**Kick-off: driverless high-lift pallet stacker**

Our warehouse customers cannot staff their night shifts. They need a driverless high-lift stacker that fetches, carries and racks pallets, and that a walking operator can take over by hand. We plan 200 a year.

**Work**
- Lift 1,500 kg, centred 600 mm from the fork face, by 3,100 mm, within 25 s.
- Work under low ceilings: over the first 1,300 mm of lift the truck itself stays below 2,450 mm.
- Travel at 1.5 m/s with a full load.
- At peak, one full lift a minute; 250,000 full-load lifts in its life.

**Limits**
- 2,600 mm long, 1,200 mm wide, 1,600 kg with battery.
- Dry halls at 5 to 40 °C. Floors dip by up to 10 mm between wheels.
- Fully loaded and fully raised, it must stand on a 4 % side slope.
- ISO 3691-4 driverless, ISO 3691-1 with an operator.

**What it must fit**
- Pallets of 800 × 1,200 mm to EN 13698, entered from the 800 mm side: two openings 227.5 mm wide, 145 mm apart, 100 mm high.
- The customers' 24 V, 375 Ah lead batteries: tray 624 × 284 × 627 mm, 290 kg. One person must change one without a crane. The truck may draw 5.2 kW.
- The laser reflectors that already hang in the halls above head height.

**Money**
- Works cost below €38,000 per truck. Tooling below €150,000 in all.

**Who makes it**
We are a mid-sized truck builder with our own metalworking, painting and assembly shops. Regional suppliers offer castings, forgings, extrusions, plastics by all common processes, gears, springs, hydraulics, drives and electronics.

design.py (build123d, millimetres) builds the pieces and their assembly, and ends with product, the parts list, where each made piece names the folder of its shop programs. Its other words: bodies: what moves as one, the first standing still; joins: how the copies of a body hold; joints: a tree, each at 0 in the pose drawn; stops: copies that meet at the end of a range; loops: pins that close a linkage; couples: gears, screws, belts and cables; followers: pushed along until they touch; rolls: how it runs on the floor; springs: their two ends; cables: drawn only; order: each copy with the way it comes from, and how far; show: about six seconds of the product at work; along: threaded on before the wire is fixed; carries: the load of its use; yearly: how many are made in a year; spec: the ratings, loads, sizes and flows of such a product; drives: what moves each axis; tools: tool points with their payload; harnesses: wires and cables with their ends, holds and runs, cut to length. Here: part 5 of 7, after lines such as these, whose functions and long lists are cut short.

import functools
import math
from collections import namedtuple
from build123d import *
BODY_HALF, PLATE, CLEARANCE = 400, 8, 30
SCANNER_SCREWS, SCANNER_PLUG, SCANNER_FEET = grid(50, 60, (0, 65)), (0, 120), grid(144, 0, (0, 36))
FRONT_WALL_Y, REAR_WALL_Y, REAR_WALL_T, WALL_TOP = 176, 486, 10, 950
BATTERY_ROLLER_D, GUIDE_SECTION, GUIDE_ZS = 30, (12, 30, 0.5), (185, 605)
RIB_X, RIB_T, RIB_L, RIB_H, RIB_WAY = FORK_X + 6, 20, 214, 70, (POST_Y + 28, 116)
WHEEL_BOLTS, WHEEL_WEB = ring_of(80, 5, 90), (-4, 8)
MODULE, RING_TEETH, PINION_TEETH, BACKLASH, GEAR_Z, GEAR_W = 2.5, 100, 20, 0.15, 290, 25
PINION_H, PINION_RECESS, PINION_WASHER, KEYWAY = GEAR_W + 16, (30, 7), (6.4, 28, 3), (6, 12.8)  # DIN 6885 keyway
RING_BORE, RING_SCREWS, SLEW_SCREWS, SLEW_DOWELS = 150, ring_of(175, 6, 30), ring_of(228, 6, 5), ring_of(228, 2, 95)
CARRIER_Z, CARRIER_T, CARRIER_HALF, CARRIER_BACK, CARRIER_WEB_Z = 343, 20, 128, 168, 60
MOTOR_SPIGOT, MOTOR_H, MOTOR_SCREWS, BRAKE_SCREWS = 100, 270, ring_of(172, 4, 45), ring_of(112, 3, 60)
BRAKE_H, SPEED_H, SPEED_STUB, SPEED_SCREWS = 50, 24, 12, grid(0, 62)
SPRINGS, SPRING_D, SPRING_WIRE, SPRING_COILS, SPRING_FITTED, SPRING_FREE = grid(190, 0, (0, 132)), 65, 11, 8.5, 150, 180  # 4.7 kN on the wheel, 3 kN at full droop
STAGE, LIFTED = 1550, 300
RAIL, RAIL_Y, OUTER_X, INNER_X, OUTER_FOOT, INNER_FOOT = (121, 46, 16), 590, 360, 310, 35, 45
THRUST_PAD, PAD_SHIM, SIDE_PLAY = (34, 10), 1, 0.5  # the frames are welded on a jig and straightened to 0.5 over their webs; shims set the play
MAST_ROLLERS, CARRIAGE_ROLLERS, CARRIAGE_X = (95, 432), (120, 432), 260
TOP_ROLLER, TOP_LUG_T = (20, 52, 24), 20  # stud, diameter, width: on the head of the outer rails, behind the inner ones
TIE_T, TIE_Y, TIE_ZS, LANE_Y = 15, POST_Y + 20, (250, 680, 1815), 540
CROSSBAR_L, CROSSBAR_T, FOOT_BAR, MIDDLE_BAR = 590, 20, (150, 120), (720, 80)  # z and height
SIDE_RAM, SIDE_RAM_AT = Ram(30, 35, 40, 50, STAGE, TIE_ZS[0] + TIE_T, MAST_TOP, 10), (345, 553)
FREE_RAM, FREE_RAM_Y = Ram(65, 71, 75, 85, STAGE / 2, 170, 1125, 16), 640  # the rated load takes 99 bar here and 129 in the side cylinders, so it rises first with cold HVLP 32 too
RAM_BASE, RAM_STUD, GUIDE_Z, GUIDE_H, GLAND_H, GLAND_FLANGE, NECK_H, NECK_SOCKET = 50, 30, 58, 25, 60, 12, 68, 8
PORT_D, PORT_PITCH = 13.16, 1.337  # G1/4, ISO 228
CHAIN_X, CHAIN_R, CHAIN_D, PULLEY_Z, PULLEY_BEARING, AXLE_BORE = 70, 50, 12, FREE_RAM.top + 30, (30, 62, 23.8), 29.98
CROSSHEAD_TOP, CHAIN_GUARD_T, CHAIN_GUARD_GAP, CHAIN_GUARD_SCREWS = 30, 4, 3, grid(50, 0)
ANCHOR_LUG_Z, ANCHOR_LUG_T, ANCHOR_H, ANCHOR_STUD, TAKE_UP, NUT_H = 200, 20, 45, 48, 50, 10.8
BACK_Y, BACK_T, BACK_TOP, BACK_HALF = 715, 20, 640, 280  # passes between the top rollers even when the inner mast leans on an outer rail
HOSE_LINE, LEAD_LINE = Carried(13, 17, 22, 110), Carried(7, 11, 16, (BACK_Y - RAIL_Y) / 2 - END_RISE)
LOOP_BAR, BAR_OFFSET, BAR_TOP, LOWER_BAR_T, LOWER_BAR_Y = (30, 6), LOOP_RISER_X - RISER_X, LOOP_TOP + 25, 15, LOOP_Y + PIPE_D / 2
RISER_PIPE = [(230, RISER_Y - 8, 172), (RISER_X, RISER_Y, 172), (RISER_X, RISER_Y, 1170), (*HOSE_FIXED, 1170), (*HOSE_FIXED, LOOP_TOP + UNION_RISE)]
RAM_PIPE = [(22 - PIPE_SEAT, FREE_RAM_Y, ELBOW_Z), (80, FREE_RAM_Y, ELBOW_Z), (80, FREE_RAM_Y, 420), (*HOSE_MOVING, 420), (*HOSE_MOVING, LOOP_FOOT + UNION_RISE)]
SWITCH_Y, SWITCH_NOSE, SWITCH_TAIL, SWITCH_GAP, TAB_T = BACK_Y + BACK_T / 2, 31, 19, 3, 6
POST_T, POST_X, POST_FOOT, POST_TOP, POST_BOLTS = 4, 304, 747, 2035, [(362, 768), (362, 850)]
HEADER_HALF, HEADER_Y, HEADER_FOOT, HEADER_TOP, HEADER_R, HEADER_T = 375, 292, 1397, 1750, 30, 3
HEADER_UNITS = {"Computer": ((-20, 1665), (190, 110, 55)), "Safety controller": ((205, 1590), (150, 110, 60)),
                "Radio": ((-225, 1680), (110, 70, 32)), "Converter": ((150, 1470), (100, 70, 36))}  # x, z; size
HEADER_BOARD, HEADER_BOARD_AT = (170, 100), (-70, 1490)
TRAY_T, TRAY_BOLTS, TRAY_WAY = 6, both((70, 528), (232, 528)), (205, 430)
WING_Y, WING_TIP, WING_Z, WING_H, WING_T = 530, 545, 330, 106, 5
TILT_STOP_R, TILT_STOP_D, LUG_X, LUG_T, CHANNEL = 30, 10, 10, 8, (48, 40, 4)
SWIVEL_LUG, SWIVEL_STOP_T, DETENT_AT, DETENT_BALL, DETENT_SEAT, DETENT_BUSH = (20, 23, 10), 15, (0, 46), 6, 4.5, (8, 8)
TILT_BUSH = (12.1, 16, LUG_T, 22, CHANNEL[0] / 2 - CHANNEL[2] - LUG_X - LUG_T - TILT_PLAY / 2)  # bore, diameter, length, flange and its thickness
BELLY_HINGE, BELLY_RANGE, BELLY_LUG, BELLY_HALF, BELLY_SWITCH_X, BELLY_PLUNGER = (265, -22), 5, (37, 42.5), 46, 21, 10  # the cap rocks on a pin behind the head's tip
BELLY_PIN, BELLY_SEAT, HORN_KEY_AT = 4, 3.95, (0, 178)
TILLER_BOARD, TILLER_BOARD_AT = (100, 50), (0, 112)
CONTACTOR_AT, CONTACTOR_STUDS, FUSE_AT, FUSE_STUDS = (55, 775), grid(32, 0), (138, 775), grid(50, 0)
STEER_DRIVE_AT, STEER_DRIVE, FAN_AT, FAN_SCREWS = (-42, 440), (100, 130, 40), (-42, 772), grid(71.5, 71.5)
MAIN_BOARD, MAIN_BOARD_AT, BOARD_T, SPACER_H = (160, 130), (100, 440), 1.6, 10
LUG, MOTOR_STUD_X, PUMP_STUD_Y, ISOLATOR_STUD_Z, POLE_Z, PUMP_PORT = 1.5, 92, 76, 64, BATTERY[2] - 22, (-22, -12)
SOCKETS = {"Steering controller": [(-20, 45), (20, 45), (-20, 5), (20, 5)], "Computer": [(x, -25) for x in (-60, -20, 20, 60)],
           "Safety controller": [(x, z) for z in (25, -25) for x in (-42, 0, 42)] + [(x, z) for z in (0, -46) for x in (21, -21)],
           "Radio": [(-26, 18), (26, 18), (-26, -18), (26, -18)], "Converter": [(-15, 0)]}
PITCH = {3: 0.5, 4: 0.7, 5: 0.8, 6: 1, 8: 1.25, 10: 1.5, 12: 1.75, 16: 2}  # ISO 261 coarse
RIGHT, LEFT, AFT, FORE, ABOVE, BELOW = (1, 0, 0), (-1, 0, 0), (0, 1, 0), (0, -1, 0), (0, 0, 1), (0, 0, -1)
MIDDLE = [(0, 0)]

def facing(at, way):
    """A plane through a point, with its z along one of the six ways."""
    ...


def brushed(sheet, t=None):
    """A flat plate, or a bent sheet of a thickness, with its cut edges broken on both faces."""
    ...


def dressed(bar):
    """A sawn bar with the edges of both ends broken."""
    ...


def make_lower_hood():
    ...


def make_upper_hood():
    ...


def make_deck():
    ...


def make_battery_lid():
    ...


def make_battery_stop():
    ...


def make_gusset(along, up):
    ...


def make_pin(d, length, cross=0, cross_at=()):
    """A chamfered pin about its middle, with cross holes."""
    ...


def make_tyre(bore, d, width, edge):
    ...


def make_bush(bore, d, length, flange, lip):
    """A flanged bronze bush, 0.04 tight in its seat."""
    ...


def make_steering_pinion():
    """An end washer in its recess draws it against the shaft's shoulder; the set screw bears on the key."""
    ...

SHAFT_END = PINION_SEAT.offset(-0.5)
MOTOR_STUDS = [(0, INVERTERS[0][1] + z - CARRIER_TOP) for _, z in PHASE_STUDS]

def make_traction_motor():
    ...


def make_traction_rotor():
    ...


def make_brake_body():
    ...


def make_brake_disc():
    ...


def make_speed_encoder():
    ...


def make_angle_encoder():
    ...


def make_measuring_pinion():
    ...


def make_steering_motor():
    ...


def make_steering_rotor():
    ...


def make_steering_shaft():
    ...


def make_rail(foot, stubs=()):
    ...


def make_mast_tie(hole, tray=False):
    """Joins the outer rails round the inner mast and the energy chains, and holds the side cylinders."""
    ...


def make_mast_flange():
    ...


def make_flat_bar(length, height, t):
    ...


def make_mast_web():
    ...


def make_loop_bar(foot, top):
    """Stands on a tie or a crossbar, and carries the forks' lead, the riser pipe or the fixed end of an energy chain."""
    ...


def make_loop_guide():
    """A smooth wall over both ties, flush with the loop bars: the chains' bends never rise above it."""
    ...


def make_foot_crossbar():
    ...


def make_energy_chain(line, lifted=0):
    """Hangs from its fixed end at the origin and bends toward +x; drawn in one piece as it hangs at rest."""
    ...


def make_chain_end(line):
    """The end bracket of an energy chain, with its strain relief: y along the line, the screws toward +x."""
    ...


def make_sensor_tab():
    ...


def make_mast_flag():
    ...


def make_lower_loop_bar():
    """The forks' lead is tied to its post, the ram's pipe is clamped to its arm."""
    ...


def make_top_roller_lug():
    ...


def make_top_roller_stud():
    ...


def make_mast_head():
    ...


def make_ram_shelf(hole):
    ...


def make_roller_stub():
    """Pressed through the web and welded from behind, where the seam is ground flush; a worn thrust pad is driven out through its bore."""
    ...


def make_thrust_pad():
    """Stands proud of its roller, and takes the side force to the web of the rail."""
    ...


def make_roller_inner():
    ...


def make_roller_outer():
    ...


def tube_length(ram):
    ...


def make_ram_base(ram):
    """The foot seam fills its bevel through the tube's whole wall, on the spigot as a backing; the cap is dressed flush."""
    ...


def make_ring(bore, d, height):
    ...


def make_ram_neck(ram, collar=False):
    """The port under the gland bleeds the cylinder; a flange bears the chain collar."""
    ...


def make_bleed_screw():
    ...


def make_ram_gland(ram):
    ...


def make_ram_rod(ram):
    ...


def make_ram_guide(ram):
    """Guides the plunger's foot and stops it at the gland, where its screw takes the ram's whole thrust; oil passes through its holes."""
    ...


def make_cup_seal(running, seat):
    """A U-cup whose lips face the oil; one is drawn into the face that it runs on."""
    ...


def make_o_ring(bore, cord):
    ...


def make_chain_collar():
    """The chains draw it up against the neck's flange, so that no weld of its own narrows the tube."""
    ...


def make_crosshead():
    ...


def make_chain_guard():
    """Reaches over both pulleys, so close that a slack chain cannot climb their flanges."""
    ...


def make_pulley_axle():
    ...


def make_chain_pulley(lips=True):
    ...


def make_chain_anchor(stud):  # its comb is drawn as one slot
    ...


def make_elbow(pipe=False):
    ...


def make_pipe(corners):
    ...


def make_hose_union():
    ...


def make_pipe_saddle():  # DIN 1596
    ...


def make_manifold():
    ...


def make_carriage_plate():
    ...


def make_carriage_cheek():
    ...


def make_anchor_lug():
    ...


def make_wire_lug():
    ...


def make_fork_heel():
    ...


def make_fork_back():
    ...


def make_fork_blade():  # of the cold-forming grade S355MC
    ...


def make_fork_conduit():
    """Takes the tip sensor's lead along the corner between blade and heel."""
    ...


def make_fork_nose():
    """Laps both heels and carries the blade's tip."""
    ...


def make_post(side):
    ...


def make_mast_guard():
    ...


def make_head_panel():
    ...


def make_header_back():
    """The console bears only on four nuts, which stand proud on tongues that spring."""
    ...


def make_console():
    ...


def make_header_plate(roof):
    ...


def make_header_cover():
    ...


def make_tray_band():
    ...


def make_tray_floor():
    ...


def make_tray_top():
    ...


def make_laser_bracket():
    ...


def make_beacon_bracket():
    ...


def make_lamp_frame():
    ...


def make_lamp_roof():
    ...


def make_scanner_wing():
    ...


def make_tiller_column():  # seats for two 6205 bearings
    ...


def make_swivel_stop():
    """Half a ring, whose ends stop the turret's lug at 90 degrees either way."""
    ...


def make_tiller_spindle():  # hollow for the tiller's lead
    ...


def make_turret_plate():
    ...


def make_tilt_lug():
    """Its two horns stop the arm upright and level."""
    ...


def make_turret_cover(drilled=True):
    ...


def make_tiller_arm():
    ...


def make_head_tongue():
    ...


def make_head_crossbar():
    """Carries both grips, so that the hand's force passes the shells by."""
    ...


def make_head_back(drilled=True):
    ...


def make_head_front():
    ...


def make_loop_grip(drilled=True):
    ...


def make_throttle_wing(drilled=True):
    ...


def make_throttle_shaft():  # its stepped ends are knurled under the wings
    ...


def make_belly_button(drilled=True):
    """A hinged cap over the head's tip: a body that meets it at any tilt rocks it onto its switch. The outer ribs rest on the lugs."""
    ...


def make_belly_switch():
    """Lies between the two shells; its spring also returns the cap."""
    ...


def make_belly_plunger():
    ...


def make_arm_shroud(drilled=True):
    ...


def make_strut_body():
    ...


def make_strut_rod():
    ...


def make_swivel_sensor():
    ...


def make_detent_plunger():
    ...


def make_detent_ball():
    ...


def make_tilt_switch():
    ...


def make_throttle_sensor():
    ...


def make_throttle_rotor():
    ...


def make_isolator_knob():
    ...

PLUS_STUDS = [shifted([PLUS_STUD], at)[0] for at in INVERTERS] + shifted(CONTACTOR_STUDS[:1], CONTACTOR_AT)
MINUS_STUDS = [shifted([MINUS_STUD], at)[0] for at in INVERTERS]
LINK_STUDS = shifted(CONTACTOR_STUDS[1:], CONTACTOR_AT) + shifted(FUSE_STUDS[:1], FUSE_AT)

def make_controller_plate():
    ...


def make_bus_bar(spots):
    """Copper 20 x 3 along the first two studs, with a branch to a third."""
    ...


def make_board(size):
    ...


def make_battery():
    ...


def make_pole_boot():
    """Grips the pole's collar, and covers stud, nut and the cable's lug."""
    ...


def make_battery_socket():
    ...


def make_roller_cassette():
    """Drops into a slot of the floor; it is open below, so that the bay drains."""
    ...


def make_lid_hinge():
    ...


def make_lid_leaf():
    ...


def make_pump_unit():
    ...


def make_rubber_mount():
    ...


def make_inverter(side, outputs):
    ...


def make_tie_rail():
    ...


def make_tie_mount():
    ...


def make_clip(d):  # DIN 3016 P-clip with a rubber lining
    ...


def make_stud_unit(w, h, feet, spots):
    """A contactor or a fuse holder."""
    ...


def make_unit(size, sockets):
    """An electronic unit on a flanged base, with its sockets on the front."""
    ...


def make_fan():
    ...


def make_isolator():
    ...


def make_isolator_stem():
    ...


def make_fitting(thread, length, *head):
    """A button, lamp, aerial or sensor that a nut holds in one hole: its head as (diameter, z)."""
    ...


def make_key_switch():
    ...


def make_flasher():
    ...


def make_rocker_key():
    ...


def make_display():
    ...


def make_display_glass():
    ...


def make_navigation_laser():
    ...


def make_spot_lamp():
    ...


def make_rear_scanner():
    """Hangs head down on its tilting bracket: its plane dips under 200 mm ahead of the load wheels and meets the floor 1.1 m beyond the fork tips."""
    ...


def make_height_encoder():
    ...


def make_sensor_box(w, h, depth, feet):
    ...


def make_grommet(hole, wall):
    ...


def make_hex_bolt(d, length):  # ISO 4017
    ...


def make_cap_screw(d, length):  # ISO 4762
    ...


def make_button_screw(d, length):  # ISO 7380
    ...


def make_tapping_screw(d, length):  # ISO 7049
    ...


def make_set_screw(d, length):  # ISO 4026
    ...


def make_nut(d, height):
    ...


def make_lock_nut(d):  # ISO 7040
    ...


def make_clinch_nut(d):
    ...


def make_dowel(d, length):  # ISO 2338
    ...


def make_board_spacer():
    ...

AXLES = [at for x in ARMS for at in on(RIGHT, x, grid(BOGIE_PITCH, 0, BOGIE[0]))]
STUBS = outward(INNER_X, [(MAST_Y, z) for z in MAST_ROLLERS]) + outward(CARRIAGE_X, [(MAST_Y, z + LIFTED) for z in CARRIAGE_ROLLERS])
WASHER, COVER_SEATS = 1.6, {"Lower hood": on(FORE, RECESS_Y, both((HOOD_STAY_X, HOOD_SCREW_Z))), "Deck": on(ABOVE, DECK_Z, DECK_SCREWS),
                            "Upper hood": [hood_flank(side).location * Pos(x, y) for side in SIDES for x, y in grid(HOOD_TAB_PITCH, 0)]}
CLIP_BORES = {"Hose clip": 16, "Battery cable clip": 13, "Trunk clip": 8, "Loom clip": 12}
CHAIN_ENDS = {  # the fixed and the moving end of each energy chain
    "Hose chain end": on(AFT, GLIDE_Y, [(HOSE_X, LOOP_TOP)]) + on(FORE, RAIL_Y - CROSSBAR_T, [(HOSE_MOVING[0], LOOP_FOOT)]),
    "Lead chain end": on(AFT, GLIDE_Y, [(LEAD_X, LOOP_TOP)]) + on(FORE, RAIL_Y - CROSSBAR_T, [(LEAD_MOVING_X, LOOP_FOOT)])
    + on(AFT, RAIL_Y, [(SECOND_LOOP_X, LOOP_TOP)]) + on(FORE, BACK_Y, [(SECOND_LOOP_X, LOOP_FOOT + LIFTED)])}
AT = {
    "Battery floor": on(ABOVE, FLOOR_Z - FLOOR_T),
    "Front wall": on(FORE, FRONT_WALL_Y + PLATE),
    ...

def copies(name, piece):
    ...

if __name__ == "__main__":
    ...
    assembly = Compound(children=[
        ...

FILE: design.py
        *copies("Traction motor", make_traction_motor()),  # Traction motor
        *copies("Traction rotor", make_traction_rotor()),  # Traction rotor
        *copies("Motor screw", make_cap_screw(8, 30)),  # Motor screw
        *copies("Brake", make_brake_body()),  # Brake
        *copies("Brake disc", make_brake_disc()),  # Brake disc
        *copies("Brake screw", make_cap_screw(6, 60)),  # Brake screw
        *copies("Speed encoder", make_speed_encoder()),  # Speed encoder
        *copies("Speed encoder rotor", make_ring(SPEED_STUB, 30, SPEED_H - 7.2)),  # Speed encoder rotor
        *copies("Speed encoder screw", make_cap_screw(4, 30)),  # Speed encoder screw
        *copies("Steering motor", make_steering_motor()),  # Steering motor
        *copies("Steering rotor", make_steering_rotor()),  # Steering rotor
        *copies("Steering shaft", make_steering_shaft()),  # Steering shaft
        *copies("Steering motor screw", make_cap_screw(6, 25)),  # Steering motor screw
        *copies("Steering pinion", make_steering_pinion()),  # Steering pinion
        *copies("Pinion set screw", make_set_screw(5, 8)),  # Pinion set screw
        *copies("Pinion washer", make_ring(*PINION_WASHER)),  # Pinion washer
        *copies("Pinion end screw", make_button_screw(6, 16)),  # Pinion end screw
        *copies("Angle encoder", make_angle_encoder()),  # Angle encoder
        *copies("Measuring pinion", make_measuring_pinion()),  # Measuring pinion
        *copies("Angle encoder screw", make_cap_screw(4, 12)),  # Angle encoder screw
        *copies("Outer rail", dressed(make_rail(OUTER_FOOT))),  # Outer rail

        *copies("Foot tie", make_mast_tie(RAM_STUD + 1)),  # Foot tie
        *copies("Middle tie", make_mast_tie(SIDE_RAM.tube + 3)),  # Middle tie
        *copies("Top tie", brushed(make_mast_tie(SIDE_RAM.tube + 3, tray=True))),  # Top tie
        *copies("Mast web", make_mast_web()),  # Mast web
        *copies("Mast flange", make_mast_flange()),  # Mast flange
        *copies("Top roller lug", brushed(make_top_roller_lug())),  # Top roller lug
        *copies("Top roller stud", make_top_roller_stud()),  # Top roller stud
        *copies("Top roller", make_tyre(30.1, *TOP_ROLLER[1:], 1)),  # Top roller
        *copies("Top roller nut", make_nut(20, 10)),  # Top roller nut
        *copies("Sensor tab", make_sensor_tab()),  # Sensor tab
        *copies("Mast switch", make_fitting(12, SWITCH_TAIL, (17, 0), (17, 4), (12, 4), (12, SWITCH_NOSE))),  # Mast switch
        *copies("Mast switch nut", make_nut(12, 4)),  # Mast switch nut
        *copies("Mast flag", make_mast_flag()),  # Mast flag
        *copies("Outer loop bar", make_loop_bar(TIE_ZS[1] + TIE_T, BAR_TOP)),  # Outer loop bar
        *copies("Riser bar", make_loop_bar(TIE_ZS[0] + TIE_T, TIE_ZS[1])),  # Riser bar
        *copies("Loop guide", make_loop_guide()),  # Loop guide
        *copies("Mast bolt", make_hex_bolt(16, 30)),  # Mast bolt
        *copies("Inner rail", dressed(make_rail(INNER_FOOT, MAST_ROLLERS))),  # Inner rail
        *copies("Foot crossbar", make_foot_crossbar()),  # Foot crossbar
        *copies("Middle crossbar", make_flat_bar(CROSSBAR_L, MIDDLE_BAR[1], CROSSBAR_T)),  # Middle crossbar
        *copies("Mast head", make_mast_head()),  # Mast head
        *copies("Ram shelf", make_ram_shelf(RAM_STUD + 1)),  # Ram shelf
        *copies("Shelf gusset", make_gusset(60, 38)),  # Shelf gusset
        *copies("Ram stay", make_ram_shelf(FREE_RAM.tube + 1.5)),  # Ram stay
        *copies("Lower loop bar", make_lower_loop_bar()),  # Lower loop bar
        *copies("Upper loop bar", make_loop_bar(sum(MIDDLE_BAR), BAR_TOP)),  # Upper loop bar
        *copies("Roller stub", make_roller_stub()),  # Roller stub
        *copies("Roller shim", make_ring(22, 32, PAD_SHIM)),  # Roller shim
        *copies("Thrust pad", make_thrust_pad()),  # Thrust pad
        *copies("Roller inner", make_roller_inner()),  # Roller inner
        *copies("Roller outer", make_roller_outer()),  # Roller outer
        *copies("Side cylinder base", make_ram_base(SIDE_RAM)),  # Side cylinder base
        *copies("Side cylinder tube", make_ring(SIDE_RAM.bore, SIDE_RAM.tube, tube_length(SIDE_RAM))),  # Side cylinder tube
        *copies("Side cylinder neck", make_ram_neck(SIDE_RAM)),  # Side cylinder neck
        *copies("Bleed plug", make_bleed_screw()),  # Bleed plug
        *copies("Side gland", make_ram_gland(SIDE_RAM)),  # Side gland
        *copies("Side gland O-ring", make_o_ring(SIDE_RAM.bore - 3.2, 2)),  # Side gland O-ring
        *copies("Side rod seal", make_cup_seal(SIDE_RAM.rod, SIDE_RAM.seal)),  # Side rod seal
        *copies("Side wiper", make_ring(SIDE_RAM.rod - 0.8, SIDE_RAM.rod + 8.2, 6)),  # Side wiper
        *copies("Side plunger", make_ram_rod(SIDE_RAM)),  # Side plunger
        *copies("Side plunger guide", make_ram_guide(SIDE_RAM)),  # Side plunger guide
        *copies("Side guide screw", make_cap_screw(SIDE_RAM.screw, 45)),  # Side guide screw
        *copies("Side cylinder nut", make_nut(30, 10)),  # Side cylinder nut
        *copies("Side elbow", make_elbow()),  # Side elbow
        *copies("Free-lift cylinder base", make_ram_base(FREE_RAM)),  # Free-lift cylinder base
        *copies("Free-lift cylinder tube", make_ring(FREE_RAM.bore, FREE_RAM.tube, tube_length(FREE_RAM))),  # Free-lift cylinder tube
        *copies("Free-lift cylinder neck", make_ram_neck(FREE_RAM, collar=True)),  # Free-lift cylinder neck
        *copies("Free-lift gland", make_ram_gland(FREE_RAM)),  # Free-lift gland
        *copies("Free-lift gland O-ring", make_o_ring(FREE_RAM.bore - 3.2, 2)),  # Free-lift gland O-ring
        *copies("Free-lift rod seal", make_cup_seal(FREE_RAM.rod, FREE_RAM.seal)),  # Free-lift rod seal
        *copies("Free-lift wiper", make_ring(FREE_RAM.rod - 0.8, FREE_RAM.rod + 8.2, 6)),  # Free-lift wiper
        *copies("Free-lift rod", make_ram_rod(FREE_RAM)),  # Free-lift rod
        *copies("Free-lift plunger guide", make_ram_guide(FREE_RAM)),  # Free-lift plunger guide
        *copies("Free-lift guide screw", make_cap_screw(FREE_RAM.screw, 50)),  # Free-lift guide screw
        *copies("Free-lift cylinder nut", make_nut(30, 10)),  # Free-lift cylinder nut
        *copies("Free-lift elbow", make_elbow(pipe=True)),  # Free-lift elbow
        *copies("Riser pipe", make_pipe(RISER_PIPE)),  # Riser pipe
        *copies("Ram pipe", make_pipe(RAM_PIPE)),  # Ram pipe
        *copies("Hose union", make_hose_union()),  # Hose union
        *copies("Pipe saddle", make_pipe_saddle()),  # Pipe saddle
        *copies("Saddle screw", make_button_screw(5, 8)),  # Saddle screw
        *copies("Hose energy chain", make_energy_chain(HOSE_LINE)),  # Hose energy chain
        *copies("Mast energy chain", make_energy_chain(LEAD_LINE)),  # Mast energy chain
        *copies("Carriage energy chain", make_energy_chain(LEAD_LINE, LIFTED)),  # Carriage energy chain
        *copies("Hose chain end", make_chain_end(HOSE_LINE)),  # Hose chain end
        *copies("Lead chain end", make_chain_end(LEAD_LINE)),  # Lead chain end
        *copies("Chain end screw", make_button_screw(5, 10)),  # Chain end screw
        *copies("Plunger bolt", make_hex_bolt(10, 40)),  # Plunger bolt
        *copies("Chain collar", brushed(make_chain_collar())),  # Chain collar
        *copies("Collar screw", make_cap_screw(6, 25)),  # Collar screw
        *copies("Crosshead", dressed(make_crosshead())),  # Crosshead
        *copies("Pulley axle", make_pulley_axle()),  # Pulley axle
        *copies("Crosshead screw", make_cap_screw(10, 80)),  # Crosshead screw
        *copies("Pulley spacer", make_ring(30.2, 38, CHAIN_X - PULLEY_BEARING[2] / 2 - 50)),  # Pulley spacer
        *copies("Pulley bearing inner", make_ring(PULLEY_BEARING[0], 42, PULLEY_BEARING[2])),  # Pulley bearing inner
        *copies("Pulley bearing outer", make_ring(42.2, *PULLEY_BEARING[1:])),  # Pulley bearing outer
        *copies("Chain pulley", make_chain_pulley()),  # Chain pulley
        *copies("Pulley washer", make_ring(8.4, 38, 3)),  # Pulley washer
        *copies("Pulley bolt", make_hex_bolt(8, 20)),  # Pulley bolt
        *copies("Chain guard", brushed(make_chain_guard(), CHAIN_GUARD_T)),  # Chain guard
        *copies("Chain guard screw", make_cap_screw(6, 12)),  # Chain guard screw
        *copies("Chain anchor", make_chain_anchor(ANCHOR_STUD)),  # Chain anchor
        *copies("Chain adjuster", make_chain_anchor(ANCHOR_STUD + TAKE_UP)),  # Chain adjuster
        *copies("Adjuster nut", make_nut(12, NUT_H)),  # Adjuster nut
        *copies("Anchor nut", make_nut(12, NUT_H)),  # Anchor nut
        *copies("Anchor lock nut", make_nut(12, NUT_H)),  # Anchor lock nut
        *copies("Manifold", make_manifold()),  # Manifold
        *copies("Manifold screw", make_cap_screw(8, 40)),  # Manifold screw
        *copies("Height encoder", make_height_encoder()),  # Height encoder
        *copies("Encoder screw", make_cap_screw(6, 12)),  # Encoder screw
        *copies("Carriage plate", make_carriage_plate()),  # Carriage plate
        *copies("Carriage cheek", make_carriage_cheek()),  # Carriage cheek
        *copies("Anchor lug", make_anchor_lug()),  # Anchor lug
        *copies("Draw-wire lug", make_wire_lug()),  # Draw-wire lug
        *copies("Fork heel", make_fork_heel()),  # Fork heel
        *copies("Fork back", brushed(make_fork_back())),  # Fork back
        *copies("Fork blade", make_fork_blade()),  # Fork blade
        *copies("Fork nose", make_fork_nose()),  # Fork nose
        *copies("Fork conduit", make_fork_conduit()),  # Fork conduit
        *copies("Fork tip sensor", make_fitting(12, 36, (17, 0), (16, 4))),  # Fork tip sensor
        *copies("Tip sensor nut", make_nut(12, 4)),  # Tip sensor nut
        *copies("Load sensor", make_sensor_box(42, 60, 32, (56, 0))),  # Load sensor
        *copies("Sensor splitter", make_sensor_box(64, 68, 22, (0, 84))),  # Sensor splitter
        *copies("Carriage sensor screw", make_cap_screw(5, 16)),  # Carriage sensor screw
        *copies("Left post", brushed(make_post(-1), POST_T)),  # Left post
        *copies("Right post", brushed(make_post(1), POST_T)),  # Right post
        *copies("Post bolt", make_hex_bolt(12, 30)),  # Post bolt
        *copies("Post nut", make_lock_nut(12)),  # Post nut
        *copies("Mast guard", make_mast_guard()),  # Mast guard
        *copies("Guard washer", make_ring(6.6, 22, 2)),  # Guard washer
        *copies("Guard nut", make_clinch_nut(6)),  # Guard nut
        *copies("Guard screw", make_button_screw(6, 16)),  # Guard screw
        *copies("Head panel", brushed(make_head_panel(), 2)),  # Head panel
        *copies("Head panel screw", make_button_screw(4, 8)),  # Head panel screw
        *copies("Header back", make_header_back()),  # Header back
        *copies("Header bolt", make_hex_bolt(8, 20)),  # Header bolt
        *copies("Header nut", make_lock_nut(8)),  # Header nut
        *copies("Console", brushed(make_console(), HEADER_T)),  # Console
        *copies("Header roof", make_header_plate(roof=True)),  # Header roof
        *copies("Header floor", make_header_plate(roof=False)),  # Header floor
        *copies("Console nut", make_clinch_nut(5)),  # Console nut
        *copies("Console screw", make_button_screw(5, 10)),  # Console screw
        *copies("Header cover", brushed(make_header_cover(), 2)),  # Header cover
        *copies("Header cover nut", make_clinch_nut(5)),  # Header cover nut
        *copies("Header cover screw", make_button_screw(5, 8)),  # Header cover screw
        *copies("Computer", make_unit(HEADER_UNITS["Computer"][1], SOCKETS["Computer"])),  # Computer
        *copies("Safety controller", make_unit(HEADER_UNITS["Safety controller"][1], SOCKETS["Safety controller"])),  # Safety controller
        *copies("Radio", make_unit(HEADER_UNITS["Radio"][1], SOCKETS["Radio"])),  # Radio
        *copies("Converter", make_unit(HEADER_UNITS["Converter"][1], SOCKETS["Converter"])),  # Converter
        *copies("Header unit screw", make_cap_screw(4, 10)),  # Header unit screw
        *copies("Header unit nut", make_clinch_nut(4)),  # Header unit nut
        *copies("Header board", make_board(HEADER_BOARD)),  # Header board
        *copies("Header board spacer", make_board_spacer()),  # Header board spacer
        *copies("Header board screw", make_cap_screw(3, 6)),  # Header board screw
        *copies("Display", make_display()),  # Display
        *copies("Display glass", make_display_glass()),  # Display glass
        *copies("Display screw", make_cap_screw(4, 8)),  # Display screw
        *copies("Start button", make_fitting(22, 30, (30, 0), (29, 7), (23, 7), (22, 10))),  # Start button
        *copies("Hold button", make_fitting(22, 30, (30, 0), (29, 7), (23, 7), (22, 10))),  # Hold button
        *copies("Reset button", make_fitting(22, 30, (30, 0), (29, 7), (23, 7), (22, 10))),  # Reset button
        *copies("Mode button", make_fitting(22, 30, (30, 0), (29, 7), (23, 7), (22, 10))),  # Mode button
        *copies("Key switch", make_key_switch()),  # Key switch
        *copies("Button nut", make_nut(22, 5)),  # Button nut
        *copies("Stop button", make_fitting(22, 18, (48, 0), (48, 24, 5), (30, 30))),  # Stop button
        *copies("Stop mushroom", make_fitting(20, 12, (40, 0), (40, 14, 6), (22, 20))),  # Stop mushroom
        *copies("Stop button nut", make_nut(22, 5)),  # Stop button nut
        *copies("Flasher", make_flasher()),  # Flasher
        *copies("Flasher nut", make_nut(12, 6)),  # Flasher nut
        *copies("Aerial", make_fitting(12, 14, (18, 0), (16, 14), (13, 16), (12, 95), (4, 185))),  # Aerial
        *copies("Aerial nut", make_nut(12, 4)),  # Aerial nut
        *copies("Horn", make_fitting(22, 24, (30, 0), (29, 4))),  # Horn
        *copies("Horn nut", make_nut(22, 5)),  # Horn nut
        *copies("Tray floor", make_tray_floor()),  # Tray floor
        *copies("Tray band", brushed(make_tray_band(), 3)),  # Tray band
        *copies("Tray top", brushed(make_tray_top())),  # Tray top
        *copies("Tray bolt", make_hex_bolt(8, 16)),  # Tray bolt
        *copies("Laser bracket", brushed(make_laser_bracket(), 3)),  # Laser bracket
        *copies("Navigation laser", make_navigation_laser()),  # Navigation laser
        *copies("Laser screw", make_cap_screw(6, 12)),  # Laser screw
        *copies("Beacon bracket", brushed(make_beacon_bracket(), 3)),  # Beacon bracket
        *copies("Beacon", make_fitting(12, 14, (104, 0), (104, 24), (90, 36), (84, 102, 18), (40, 102))),  # Beacon
        *copies("Beacon nut", make_nut(12, 4)),  # Beacon nut
        *copies("Lamp frame", brushed(make_lamp_frame(), 3)),  # Lamp frame
        *copies("Lamp roof", brushed(make_lamp_roof(), 2)),  # Lamp roof
        *copies("Lamp roof screw", make_button_screw(3, 6)),  # Lamp roof screw
        *copies("Spot lamp", make_spot_lamp()),  # Spot lamp
        *copies("Lamp screw", make_cap_screw(6, 16)),  # Lamp screw
        *copies("Tray screw", make_cap_screw(6, 10)),  # Tray screw
        *copies("Scanner wing", brushed(make_scanner_wing(), WING_T)),  # Scanner wing
        *copies("Wing screw", make_button_screw(8, 16)),  # Wing screw
        *copies("Rear scanner", make_rear_scanner()),  # Rear scanner
        *copies("Rear scanner screw", make_cap_screw(4, 8)),  # Rear scanner screw
        *copies("Lower hood", make_lower_hood()),  # Lower hood
        *copies("Lower hood washer", make_ring(6.4, 18, WASHER)),  # Lower hood washer
        *copies("Lower hood screw", make_button_screw(6, 16)),  # Lower hood screw
        *copies("Lower hood nut", make_clinch_nut(6)),  # Lower hood nut
        *copies("Upper hood", make_upper_hood()),  # Upper hood
        *copies("Upper hood washer", make_ring(6.4, 18, WASHER)),  # Upper hood washer
        *copies("Upper hood screw", make_button_screw(6, 12)),  # Upper hood screw
        *copies("Deck", make_deck()),  # Deck
        *copies("Deck washer", make_ring(6.4, 18, WASHER)),  # Deck washer
        *copies("Deck screw", make_button_screw(6, 12)),  # Deck screw
        *copies("Lid hinge", make_lid_hinge()),  # Lid hinge
        *copies("Lid hinge leaf", make_lid_leaf()),  # Lid hinge leaf
        *copies("Lid hinge screw", make_button_screw(5, 10)),  # Lid hinge screw
        *copies("Battery lid", brushed(make_battery_lid(), 2)),  # Battery lid
        *copies("Lid screw", make_button_screw(5, 8)),  # Lid screw
        *copies("Tiller column", make_tiller_column()),  # Tiller column
        *copies("Column screw", make_cap_screw(6, 20)),  # Column screw
        *copies("Swivel stop", make_swivel_stop()),  # Swivel stop
        *copies("Swivel stop screw", make_cap_screw(6, 35)),  # Swivel stop screw
        *copies("Detent plunger", make_detent_plunger()),  # Detent plunger
        *copies("Detent ball", make_detent_ball()),  # Detent ball
        *copies("Tiller bearing outer", make_ring(34.2, 52, 15)),  # Tiller bearing outer
        *copies("Tiller bearing inner", make_ring(25, 33.6, 15)),  # Tiller bearing inner
        *copies("Tiller spindle", make_tiller_spindle()),  # Tiller spindle
        *copies("Spindle nut", make_nut(25, 9)),  # Spindle nut
        *copies("Swivel sensor", make_swivel_sensor()),  # Swivel sensor
        *copies("Swivel sensor rotor", make_ring(20, 36, 11.8)),  # Swivel sensor rotor
        *copies("Swivel sensor screw", make_cap_screw(4, 35)),  # Swivel sensor screw
        *copies("Turret plate", make_turret_plate()),  # Turret plate
        *copies("Detent seat", make_ring(DETENT_SEAT, *DETENT_BUSH)),  # Detent seat
        *copies("Swivel lug", make_flat_bar(*SWIVEL_LUG)),  # Swivel lug
        *copies("Tilt lug", brushed(make_tilt_lug())),  # Tilt lug
        *copies("Tilt bush", make_bush(*TILT_BUSH)),  # Tilt bush
        *copies("Tilt switch", make_tilt_switch()),  # Tilt switch
        *copies("Tilt switch screw", make_cap_screw(3, 16)),  # Tilt switch screw
        *copies("Strut foot pin", make_dowel(6, 36)),  # Strut foot pin
        *copies("Turret cover", make_turret_cover()),  # Turret cover
        *copies("Turret screw", make_button_screw(4, 10)),  # Turret screw
        *copies("Tiller arm", brushed(make_tiller_arm(), CHANNEL[2])),  # Tiller arm
        *copies("Head tongue", make_head_tongue()),  # Head tongue
        *copies("Head crossbar", make_head_crossbar()),  # Head crossbar
        *copies("Tilt pin", make_dowel(12, 50)),  # Tilt pin
        *copies("Tilt stop pin", make_dowel(10, 50)),  # Tilt stop pin
        *copies("Strut head pin", make_dowel(6, 50)),  # Strut head pin
        *copies("Gas spring", make_strut_body()),  # Gas spring
        *copies("Gas spring rod", make_strut_rod()),  # Gas spring rod
        *copies("Arm shroud", make_arm_shroud()),  # Arm shroud
        *copies("Shroud screw", make_button_screw(4, 8)),  # Shroud screw
        *copies("Head back shell", make_head_back()),  # Head back shell
        *copies("Head front shell", make_head_front()),  # Head front shell
        *copies("Shell screw", make_button_screw(6, 20)),  # Shell screw
        *copies("Grip screw", make_cap_screw(6, 30)),  # Grip screw
        *copies("Head screw", make_tapping_screw(4.2, 38)),  # Head screw
        *copies("Loop grip", make_loop_grip()),  # Loop grip
        *copies("Tiller board", make_board(TILLER_BOARD)),  # Tiller board
        *copies("Tiller board screw", make_tapping_screw(2.9, 9.5)),  # Tiller board screw
        *copies("Rocker key", make_rocker_key()),  # Rocker key
        *copies("Belly switch", make_belly_switch()),  # Belly switch
        *copies("Belly plunger", make_belly_plunger()),  # Belly plunger
        *copies("Belly pin", make_pin(BELLY_PIN, 2 * BELLY_HALF)),  # Belly pin
        *copies("Horn key", make_fitting(22, 14, (30, 0), (29, 3), (24, 3), (22, 6))),  # Horn key
        *copies("Key nut", make_nut(22, 5)),  # Key nut
        *copies("Belly button", make_belly_button()),  # Belly button
        *copies("Throttle sensor", make_throttle_sensor()),  # Throttle sensor
        *copies("Throttle rotor", make_throttle_rotor()),  # Throttle rotor
        *copies("Throttle screw", make_button_screw(4, 8)),  # Throttle screw
        *copies("Throttle shaft", make_throttle_shaft()),  # Throttle shaft
        *copies("Throttle wing", make_throttle_wing()),  # Throttle wing
        *copies("Battery", make_battery()),  # Battery
        *copies("Roller cassette", make_roller_cassette()),  # Roller cassette
        *copies("Battery roller", make_tyre(12.1, BATTERY_ROLLER_D, 208, 1)),  # Battery roller
        *copies("Cassette screw", make_button_screw(5, 10)),  # Cassette screw
        *copies("Battery stop", make_battery_stop()),  # Battery stop
        *copies("Battery stop bolt", make_hex_bolt(10, 30)),  # Battery stop bolt
        *copies("Battery socket", make_battery_socket()),  # Battery socket
        *copies("Socket screw", make_cap_screw(6, 12)),  # Socket screw
        *copies("Rubber mount", make_rubber_mount()),  # Rubber mount
        *copies("Pump unit", make_pump_unit()),  # Pump unit
        *copies("Pump screw", make_cap_screw(8, 16)),  # Pump screw
        *copies("Controller plate", make_controller_plate()),  # Controller plate
        *copies("Controller plate screw", make_cap_screw(8, 16)),  # Controller plate screw
        *copies("Traction controller", make_inverter(1, 3)),  # Traction controller
        *copies("Pump controller", make_inverter(-1, 2)),  # Pump controller
        *copies("Controller screw", make_cap_screw(6, 16)),  # Controller screw
        *copies("Steering controller", make_unit(STEER_DRIVE, SOCKETS["Steering controller"])),  # Steering controller
        *copies("Contactor", make_stud_unit(58, 60, 76, CONTACTOR_STUDS)),  # Contactor
        *copies("Main fuse", make_stud_unit(74, 34, 52, FUSE_STUDS)),  # Main fuse
        *copies("Unit screw", make_cap_screw(4, 10)),  # Unit screw
        *copies("Plus bar", make_bus_bar(PLUS_STUDS)),  # Plus bar
        *copies("Minus bar", make_bus_bar(MINUS_STUDS)),  # Minus bar
        *copies("Fuse link bar", make_bus_bar(LINK_STUDS)),  # Fuse link bar
        *copies("Bus bar nut", make_lock_nut(8)),  # Bus bar nut
        *copies("Terminal nut", make_lock_nut(8)),  # Terminal nut
        *copies("Motor terminal nut", make_lock_nut(8)),  # Motor terminal nut
        *copies("Isolator terminal nut", make_lock_nut(8)),  # Isolator terminal nut
        *copies("Pole nut", make_lock_nut(8)),  # Pole nut
        *copies("Pole boot", make_pole_boot()),  # Pole boot
        *copies("Tie rail", make_tie_rail()),  # Tie rail
        *copies("Tie rail screw", make_cap_screw(4, 8)),  # Tie rail screw
        *copies("Tie mount", make_tie_mount()),  # Tie mount
        *copies("Post tie mount", make_tie_mount()),  # Post tie mount
        *copies("Switch tie mount", make_tie_mount()),  # Switch tie mount
        *copies("Arm tie mount", make_tie_mount()),  # Arm tie mount
        *copies("Turret tie mount", make_tie_mount()),  # Turret tie mount
        *copies("Hose clip", make_clip(CLIP_BORES["Hose clip"])),  # Hose clip
        *copies("Battery cable clip", make_clip(CLIP_BORES["Battery cable clip"])),  # Battery cable clip
        *copies("Trunk clip", make_clip(CLIP_BORES["Trunk clip"])),  # Trunk clip
        *copies("Loom clip", make_clip(CLIP_BORES["Loom clip"])),  # Loom clip
        *copies("Clip screw", make_button_screw(5, 10)),  # Clip screw
        *copies("Post clip screw", make_button_screw(5, 12)),  # Post clip screw
        *copies("Post clip nut", make_nut(5, 4.7)),  # Post clip nut
        *copies("Fan", make_fan()),  # Fan
        *copies("Fan screw", make_cap_screw(4, 45)),  # Fan screw
        *copies("Interface board", make_board(MAIN_BOARD)),  # Interface board
        *copies("Interface board spacer", make_board_spacer()),  # Interface board spacer
        *copies("Interface board screw", make_cap_screw(3, 6)),  # Interface board screw
        *copies("Isolator", make_isolator()),  # Isolator
        *copies("Isolator stem", make_isolator_stem()),  # Isolator stem
        *copies("Isolator screw", make_button_screw(5, 16)),  # Isolator screw
        *copies("Isolator knob", make_isolator_knob()),  # Isolator knob
        *copies("Front grommet", make_grommet(32, PLATE)),  # Front grommet
        *copies("Rear grommet", make_grommet(32, REAR_WALL_T)),  # Rear grommet
        *copies("Header grommet", make_grommet(44, HEADER_T)),  # Header grommet
        *copies("Roof grommet", make_grommet(32, 3)),  # Roof grommet
        *copies("Wing grommet", make_grommet(24, PLATE + WING_T)),  # Wing grommet
        *copies("Carriage grommet", make_grommet(24, BACK_T)),  # Carriage grommet
        *copies("Rib grommet", make_grommet(24, RIB_T)),  # Rib grommet
        *copies("Beacon grommet", make_grommet(20, 3)),  # Beacon grommet
        *copies("Lamp grommet", make_grommet(20, TRAY_T)),  # Lamp grommet
    ])


# ---------------------------------------------------------------- the product
DARK, GREY, YELLOW, RED = "#39454b paint", "#56666d plastic", "#f7d40a", "#d8401e plastic"
FRAME, SHEET, PLATED = ("structural steel S355", DARK), ("mild steel S235", DARK), ("structural steel S355", "zinc steel")
BLACK_FRAME, BLACK_SHEET, PLATED_SHEET = (FRAME[0], "#1f2a2e paint"), (SHEET[0], "#1f2a2e paint"), (SHEET[0], "zinc steel")
YELLOW_SHEET, LIME_SHEET, GREEN_SHEET = (SHEET[0], YELLOW + " paint"), (SHEET[0], "#dcdc14 paint"), (SHEET[0], "#86dcae paint")
SHAFT, TURNED, CHROMED = ("alloy steel 42CrMo4", "blackened steel"), ("steel C45", "zinc steel"), ("hardened shaft steel", "chrome")
IRON, BRONZE, SPRING = ("ductile iron", "blackened steel"), ("phosphor bronze", "bronze"), ("spring steel", "blackened steel")
ALLOY, STAINLESS, COPPER, BOARD = ("aluminium 6061-T6", "aluminium"), ("stainless steel 304", "stainless steel"), ("copper", "tin"), ("FR4", "green plastic")
YELLOW_ABS, GREY_ABS, CLEAR = ("ABS", YELLOW + " plastic"), ("ABS", GREY), ("PC", "clear")
GREY_CASTING, ACETAL = ("aluminium A356", "#56666d paint"), ("acetal (POM)", "black plastic")
TREAD = "#7a4a22 plastic"
GREY_NYLON, DARK_NYLON, RED_NYLON, GREEN_NYLON = ("PA6-GF30", GREY), ("PA6-GF30", "#39454b plastic"), ("PA6-GF30", RED), ("PA6-GF30", "#2fae7c plastic")


def made(folder, kind, **more):
    return {"folder": folder, "material": kind[0], "finish": kind[1], **more}


def bought(name, **more):
    return {"bought": name, **more}


def threads(d, z0, z1, spots=MIDDLE, on=Plane.XY, male=False, pitch=None):
    return [{"male": male, "d": d, "pitch": pitch or PITCH[d], "from": on.from_local_coords((x, y, z0)), "to": on.from_local_coords((x, y, z1))} for x, y in spots]


def stud_threads(spots, plane):
    return threads(8, 0, 15, spots, plane, male=True)


def each(*pieces):
    """The names of all copies of these pieces; a copy's own name stands for itself."""
    return [copy for piece in pieces for copy in ([f"{piece}-{k + 1}" for k in range(len(AT[piece]))] if piece in AT else [piece])]


def share(k, count, *pieces):
    """The k-th of count equal shares of the copies of each piece."""
    return [copy for piece in pieces for i, copy in enumerate(each(piece)) if i * count // len(AT[piece]) == k]


def end_screws(*brackets):
    """The screws of these end brackets of the energy chains, counted from 0."""
    return [screw for k in brackets for screw in share(k, len(each(*CHAIN_ENDS)), "Chain end screw")]


SPACER_THREADS = threads(3, -5, 0, male=True) + threads(3, SPACER_H - 7, SPACER_H)
BOGIES, CHAIN_PULLEYS, HEAD_ROLLERS = ["left bogie", "right bogie"], ["left pulley", "right pulley"], ["left top roller", "right top roller"]
LOAD_WHEELS, ROLLERS = [f"load wheel {k + 1}" for k in range(len(AXLES))], [f"roller {k + 1}" for k in range(len(STUBS))]

PIECES = {
    "Battery floor": made("battery_floor", FRAME),
    "Front wall": made("front_wall", FRAME),
    "Rear wall": made("rear_wall", FRAME),
    "Side plate": made("side_plate", FRAME),
    "Skirt corner": made("skirt_corner", SHEET),
    "Skirt front": made("skirt_front", FRAME),
    "Sill": made("sill", SHEET),
    "Left nose band": made("left_nose_band", SHEET),
    "Right nose band": made("right_nose_band", SHEET),
    "Step plate": made("step_plate", SHEET),
    "Hood stay": made("hood_stay", SHEET),
    "Hood tab": made("hood_tab", SHEET),
    "Window lintel": made("window_lintel", FRAME),
    "Battery guide": made("battery_guide", SHEET),
    "Tiller bridge": made("tiller_bridge", FRAME),
    "Bridge gusset": made("bridge_gusset", FRAME),
    "Caster bracket": made("caster_bracket", FRAME),
    "Spring pad": made("spring_pad", FRAME),
    "Pad gusset": made("pad_gusset", FRAME),
    "Swing lug": made("swing_lug", FRAME),
    "Left support arm": made("left_support_arm", FRAME),
    "Right support arm": made("right_support_arm", FRAME),
    "Arm web": made("arm_web", FRAME),
    "Arm rib": made("arm_rib", FRAME),
    "Cross member": made("cross_member", FRAME),
    "Wheel cheek": made("wheel_cheek", FRAME),
    "Bumper plate": made("bumper_plate", SHEET),
    "Bumper band": made("bumper_band", SHEET),
    "Bumper bar": made("bumper_bar", FRAME),
    "Bumper bolt": bought("ISO4017 M12x25"),
    "Scanner bracket": made("scanner_bracket", BLACK_SHEET),
    "Front scanner": bought("safety laser scanner 270 degrees 24 V 6 W", finish="#d8dc1c plastic", material="aluminium", grams=900, threads=threads(5, -8, 0, [(x, -z) for x, z in SCANNER_SCREWS], facing((0, 0, 0), AFT))),
    "Scanner window": bought("safety laser scanner 270 degrees 24 V 6 W", finish="black plastic", material="PC", grams=300),
    "Scanner screw": bought("ISO4762 M5x10"),
    "Scanner bracket screw": bought("ISO4762 M6x12"),
    "Bogie link": made("bogie_link", PLATED),
    "Bogie bush": bought("wrapped plain bush ISO 3547 20 x 23 x 10, steel-backed, PTFE-lined", finish="tin", material="steel"),
    "Bogie pin": made("bogie_pin", SHAFT),
    "Bogie dowel": bought("ISO2338 4x50"),
    "Bogie stop": bought("ISO2338 10x16"),
    "Load wheel axle": made("load_wheel_axle", SHAFT),
    "Axle dowel": bought("ISO2338 4x40"),

    "Load wheel hub": bought("load roller 85 x 80, polyurethane 92 Shore A cast on a steel centre, seats for 6204", finish="steel", material="steel", grams=1190),
    "Load wheel tyre": bought("load roller 85 x 80, polyurethane 92 Shore A cast on a steel centre, seats for 6204", finish=TREAD, material="polyurethane", grams=230),
    "Wheel bearing inner": bought("BEARING 6204"),
    "Wheel bearing outer": bought("BEARING 6204"),
    "Wheel shim": bought("shim ring DIN 988 20 x 28 x 1.5", finish="steel", material="steel"),
    "Caster shim": made("caster_shim", PLATED_SHEET),
    "Caster plate": bought("heavy swivel caster 140 x 54, polyurethane, 700 kg", finish="zinc steel", material="steel", grams=1300),
    "Caster fork": bought("heavy swivel caster 140 x 54, polyurethane, 700 kg", finish="zinc steel", material="steel", grams=1700),
    "Caster wheel": bought("heavy swivel caster 140 x 54, polyurethane, 700 kg", finish=TREAD, material="cast iron", grams=2600),
    "Caster bolt": bought("ISO4017 M10x30"),
    "Carrier plate": made("carrier_plate", FRAME, threads=threads(12, 0, CARRIER_T, SPRINGS)),
    "Carrier cheek": made("carrier_cheek", FRAME),
    "Carrier web": made("carrier_web", FRAME),
    "Swing bush": made("swing_bush", BRONZE),
    "Swing shim": bought("shim ring DIN 988 20 x 28 x 1", finish="steel", material="steel"),
    "Swing pin": made("swing_pin", SHAFT),
    "Swing sleeve": made("swing_sleeve", PLATED),
    "Pin keeper": made("pin_keeper", PLATED_SHEET),
    "Keeper bolt": bought("ISO4017 M8x16"),
    "Stop post": made("stop_post", TURNED, threads=threads(12, -19, -4, male=True)),
    "Carrier spring": made("carrier_spring", SPRING),
    "Droop washer": bought("heavy washer 10.5 x 34 x 4", finish="zinc steel", material="steel"),
    "Droop bolt": bought("ISO4017 M10x20"),
    "Slewing outer ring": bought("four-point slewing bearing 150 x 250 x 28, sealed, with centring bore and dowel holes", finish="steel", material="steel", grams=3300, threads=threads(10, 3, 28, SLEW_SCREWS)),
    "Slewing inner ring": bought("four-point slewing bearing 150 x 250 x 28, sealed, with centring bore and dowel holes", finish="steel", material="steel", grams=2500),
    "Slewing bolt": bought("ISO4762 M10x40"),
    "Slewing dowel": bought("ISO2338 10x35"),
    "Ring gear": made("ring_gear", SHAFT),
    "Ring gear screw": bought("ISO4762 M8x55"),
    "Gearbox case": bought("helical and bevel wheel gearbox 20:1, 600 N m", finish="#4a5054 paint", material="cast iron", grams=16000, threads=threads(8, GEAR_Z - 18, GEAR_Z, RING_SCREWS)),
    "Gearbox output": bought("helical and bevel wheel gearbox 20:1, 600 N m", finish="steel", material="steel", grams=3200, threads=threads(12, WHEEL_WEB[1], 23.8, WHEEL_BOLTS)),
    "Gearbox layshaft": bought("helical and bevel wheel gearbox 20:1, 600 N m", finish="steel", material="steel", grams=2100),
    "Gearbox input": bought("helical and bevel wheel gearbox 20:1, 600 N m", finish="steel", material="steel", grams=300),
    "Drive wheel hub": bought("drive wheel 230 x 75, polyurethane 92 Shore A cast on an iron centre, 5 bolts", finish="blackened steel", material="cast iron", grams=5300),
    "Drive tyre": bought("drive wheel 230 x 75, polyurethane 92 Shore A cast on an iron centre, 5 bolts", finish=TREAD, material="polyurethane", grams=1350),
    "Wheel bolt": bought("ISO4017 M12x25"),
    "Traction motor": bought("three-phase traction motor 24 V 2.8 kW 2820 rpm with sensor bearing", finish="aluminium", material="aluminium", grams=15000, threads=threads(6, MOTOR_H - 14, MOTOR_H, BRAKE_SCREWS) + stud_threads(MOTOR_STUDS, Plane.YZ.offset(MOTOR_STUD_X))),
    "Traction rotor": bought("three-phase traction motor 24 V 2.8 kW 2820 rpm with sensor bearing", finish="steel", material="steel", grams=8000),
    "Motor screw": bought("ISO4762 M8x30"),
    "Brake": bought("spring-applied disc brake 30 N m 24 V 30 W", finish="zinc steel", material="steel", grams=3300, threads=threads(4, BRAKE_H - 10, BRAKE_H, SPEED_SCREWS)),
    "Brake disc": bought("spring-applied disc brake 30 N m 24 V 30 W", finish="blackened steel", material="steel", grams=350),
    "Brake screw": bought("ISO4762 M6x60"),
    "Speed encoder": bought("hollow-shaft safety speed encoder 24 V, CANopen Safety, PL d", finish="black paint", material="aluminium", grams=220),
    "Speed encoder rotor": bought("hollow-shaft safety speed encoder 24 V, CANopen Safety, PL d", finish="aluminium", material="aluminium", grams=30),
    "Speed encoder screw": bought("ISO4762 M4x30"),
    "Steering motor": bought("steering motor 24 V 300 W with multi-turn absolute encoder and planetary gearbox 40:1", finish="black paint", material="aluminium", grams=3940),
    "Steering rotor": bought("steering motor 24 V 300 W with multi-turn absolute encoder and planetary gearbox 40:1", finish="steel", material="steel", grams=660),
    "Steering shaft": bought("steering motor 24 V 300 W with multi-turn absolute encoder and planetary gearbox 40:1", finish="steel", material="steel", grams=700, threads=threads(6, -16, 0, on=SHAFT_END)),
    "Steering motor screw": bought("ISO4762 M6x25"),
    "Steering pinion": made("steering_pinion", SHAFT),
    "Pinion set screw": bought("ISO4026 M5x8"),
    "Pinion washer": bought("shaft end washer 6.4 x 28 x 3", finish="zinc steel", material="steel"),
    "Pinion end screw": bought("ISO7380 M6x16"),
    "Angle encoder": bought("absolute multi-turn safety encoder 24 V with measuring pinion, CANopen Safety, PL d", finish="aluminium", material="aluminium", grams=200),
    "Measuring pinion": bought("absolute multi-turn safety encoder 24 V with measuring pinion, CANopen Safety, PL d", finish="steel", material="steel", grams=260),
    "Angle encoder screw": bought("ISO4762 M4x12"),
    "Outer rail": made("outer_rail", FRAME),
    "Foot tie": made("foot_tie", FRAME),
    "Middle tie": made("middle_tie", FRAME),
    "Top tie": made("top_tie", FRAME),
    "Mast web": made("mast_web", FRAME),
    "Mast flange": made("mast_flange", FRAME),
    "Top roller lug": made("top_roller_lug", FRAME),
    "Top roller stud": bought("stud track roller KRE52 with eccentric collar, sealed", finish="steel", material="steel", grams=230, threads=threads(TOP_ROLLER[0], -41, -TOP_LUG_T, male=True, pitch=1.5)),
    "Top roller": bought("stud track roller KRE52 with eccentric collar, sealed", finish="steel", material="steel", grams=230),
    "Top roller nut": bought("ISO4035 M20x1.5"),
    "Sensor tab": made("sensor_tab", FRAME),
    "Mast switch": bought("inductive safety switch M12 24 V, two OSSD outputs, PL d", finish="nickel", material="brass", grams=35, threads=threads(12, -SWITCH_TAIL, 0, male=True, pitch=1)),
    "Mast switch nut": bought("panel nut M12 x 1", finish="zinc steel", material="steel", threads=threads(12, 0, 4, pitch=1)),
    "Mast flag": made("mast_flag", FRAME),
    "Outer loop bar": made("outer_loop_bar", SHEET),
    "Riser bar": made("riser_bar", SHEET),
    "Loop guide": made("loop_guide", SHEET),
    "Mast bolt": bought("ISO4017 M16x30"),
    "Inner rail": made("inner_rail", FRAME),
    "Foot crossbar": made("foot_crossbar", FRAME),
    "Middle crossbar": made("middle_crossbar", FRAME),
    "Mast head": made("mast_head", FRAME),
    "Ram shelf": made("ram_shelf", FRAME),
    "Shelf gusset": made("shelf_gusset", FRAME),
    "Ram stay": made("ram_stay", FRAME),
    "Lower loop bar": made("lower_loop_bar", SHEET),
    "Upper loop bar": made("upper_loop_bar", SHEET),
    "Roller stub": made("roller_stub", FRAME),
    "Roller shim": bought("shim ring DIN 988 22 x 32 x 1", finish="steel", material="steel"),
    "Thrust pad": made("thrust_pad", ACETAL),
    "Roller inner": bought("radial mast roller bearing 45 x 88.4 x 30, sealed", finish="steel", material="steel", grams=200),
    "Roller outer": bought("radial mast roller bearing 45 x 88.4 x 30, sealed", finish="steel", material="steel", grams=780),
    "Side cylinder base": made("side_cylinder_base", FRAME),
    "Side cylinder tube": made("side_cylinder_tube", FRAME),
    "Side cylinder neck": made("side_cylinder_neck", FRAME, threads=threads(SIDE_RAM.bore + 5, -20, 0, pitch=1.5)),
    "Bleed plug": bought("bleed screw M6 with cone seat", finish="zinc steel", material="steel", threads=threads(6, -5.2, 2, male=True)),
    "Side gland": made("side_gland", IRON, threads=threads(SIDE_RAM.bore + 5, -19, -4, male=True, pitch=1.5)),
    "Side gland O-ring": bought("ORING 36.8x2", material="rubber NBR"),
    "Side rod seal": bought("U-cup rod seal 30 x 35, NBR", finish="black rubber", material="rubber NBR"),
    "Side wiper": bought("press-in rod wiper 30 x 38, NBR", finish="black rubber", material="rubber NBR"),
    "Side plunger": made("side_plunger", CHROMED),
    "Side plunger guide": made("side_plunger_guide", IRON),
    "Side guide screw": bought("ISO4762 M10x45 10.9"),
    "Side cylinder nut": bought("lock nut M30 x 1.5", finish="zinc steel", material="steel", threads=threads(30, 0, 10, pitch=1.5)),
    "Side elbow": bought("hydraulic banjo elbow G1/4 with bonded seals and hose-burst valve", finish="zinc steel", material="steel", threads=threads(PORT_D, -11, 0, male=True, pitch=PORT_PITCH)),
    "Free-lift cylinder base": made("free_lift_cylinder_base", FRAME),
    "Free-lift cylinder tube": made("free_lift_cylinder_tube", FRAME),
    "Free-lift cylinder neck": made("free_lift_cylinder_neck", FRAME, threads=threads(FREE_RAM.bore + 5, -20, 0, pitch=1.5)),
    "Free-lift gland": made("free_lift_gland", IRON, threads=threads(FREE_RAM.bore + 5, -19, -4, male=True, pitch=1.5)),
    "Free-lift gland O-ring": bought("ORING 71.8x2", material="rubber NBR"),
    "Free-lift rod seal": bought("U-cup rod seal 65 x 71, NBR", finish="black rubber", material="rubber NBR"),
    "Free-lift wiper": bought("press-in rod wiper 65 x 73, NBR", finish="black rubber", material="rubber NBR"),
    "Free-lift rod": made("free_lift_rod", CHROMED),
    "Free-lift plunger guide": made("free_lift_plunger_guide", IRON),
    "Free-lift guide screw": bought("ISO4762 M16x50 10.9"),
    "Free-lift cylinder nut": bought("lock nut M30 x 1.5", finish="zinc steel", material="steel", threads=threads(30, 0, 10, pitch=1.5)),
    "Free-lift elbow": bought("hydraulic banjo elbow G1/4 to 12L cutting ring, with bonded seals and hose-burst valve", finish="zinc steel", material="steel", threads=threads(PORT_D, -11, 0, male=True, pitch=PORT_PITCH)),
    "Riser pipe": made("riser_pipe", PLATED_SHEET),
    "Ram pipe": made("ram_pipe", PLATED_SHEET),
    "Hose union": bought("hydraulic union, 12L cutting ring to hose DN8", finish="zinc steel", material="steel", grams=60),
    "Pipe saddle": bought("pipe clamp DIN 1596 12 mm", finish="zinc steel", material="steel"),
    "Saddle screw": bought("ISO7380 M5x8"),
    "Hose energy chain": bought("energy chain 17 x 17 inside, R110, with end brackets", finish="black plastic", material="PA6", grams=300),
    "Mast energy chain": bought("energy chain 11 x 11 inside, R48, with end brackets", finish="black plastic", material="PA6", grams=140),
    "Carriage energy chain": bought("energy chain 11 x 11 inside, R48, with end brackets", finish="black plastic", material="PA6", grams=140),
    "Hose chain end": bought("energy chain 17 x 17 inside, R110, with end brackets", finish="black plastic", material="PA6", grams=15),
    "Lead chain end": bought("energy chain 11 x 11 inside, R48, with end brackets", finish="black plastic", material="PA6", grams=12),
    "Chain end screw": bought("ISO7380 M5x10"),
    "Plunger bolt": bought("ISO4017 M10x40"),
    "Chain collar": made("chain_collar", FRAME),
    "Collar screw": bought("ISO4762 M6x25"),
    "Crosshead": made("crosshead", PLATED),
    "Pulley axle": made("pulley_axle", SHAFT),
    "Crosshead screw": bought("ISO4762 M10x80"),
    "Pulley spacer": made("pulley_spacer", TURNED),
    "Pulley bearing inner": bought("double-row ball bearing 3206-2RS 30 x 62 x 23.8", finish="steel", material="steel", grams=110),
    "Pulley bearing outer": bought("double-row ball bearing 3206-2RS 30 x 62 x 23.8", finish="steel", material="steel", grams=180),
    "Chain pulley": made("chain_pulley", SHAFT),
    "Pulley washer": bought("shaft end washer 8.4 x 38 x 3", finish="zinc steel", material="steel"),
    "Pulley bolt": bought("ISO4017 M8x20"),
    "Chain guard": made("chain_guard", BLACK_SHEET),
    "Chain guard screw": bought("ISO4762 M6x12"),
    "Chain anchor": bought("leaf chain anchor LH0844, M12 stud", finish="blackened steel", material="steel", threads=threads(12, -ANCHOR_STUD, 0, male=True)),
    "Chain adjuster": bought("leaf chain anchor LH0844, long M12 stud", finish="blackened steel", material="steel", threads=threads(12, -ANCHOR_STUD - TAKE_UP, 0, male=True)),
    "Adjuster nut": bought("ISO4032 M12"),
    "Anchor nut": bought("ISO4032 M12"),
    "Anchor lock nut": bought("ISO4032 M12"),
    "Manifold": bought("hydraulic distributor block G3/8 to 3 x G1/4", finish="zinc steel", material="steel", grams=1300),
    "Manifold screw": bought("ISO4762 M8x40"),
    "Height encoder": bought("draw-wire encoder 3.5 m CANopen 24 V", finish="aluminium", material="aluminium", grams=550),
    "Encoder screw": bought("ISO4762 M6x12"),
    "Carriage plate": made("carriage_plate", FRAME),
    "Carriage cheek": made("carriage_cheek", FRAME),
    "Anchor lug": made("anchor_lug", FRAME),
    "Draw-wire lug": made("draw_wire_lug", FRAME),
    "Fork heel": made("fork_heel", FRAME),
    "Fork back": made("fork_back", FRAME),
    "Fork blade": made("fork_blade", FRAME),
    "Fork nose": made("fork_nose", FRAME),
    "Fork conduit": made("fork_conduit", SHEET),
    "Fork tip sensor": bought("photoelectric proximity sensor M12 24 V", finish="nickel", material="brass", grams=30, threads=threads(12, -36, 0, male=True, pitch=1)),
    "Tip sensor nut": bought("panel nut M12 x 1", finish="zinc steel", material="steel", threads=threads(12, 0, 4, pitch=1)),
    "Load sensor": bought("photoelectric load sensor 24 V", finish="#1c4e9c plastic", material="ABS", grams=90),
    "Sensor splitter": bought("sensor distribution box 3 x M8", finish="black plastic", material="PA6", grams=110),
    "Carriage sensor screw": bought("ISO4762 M5x16"),
    "Left post": made("left_post", SHEET),
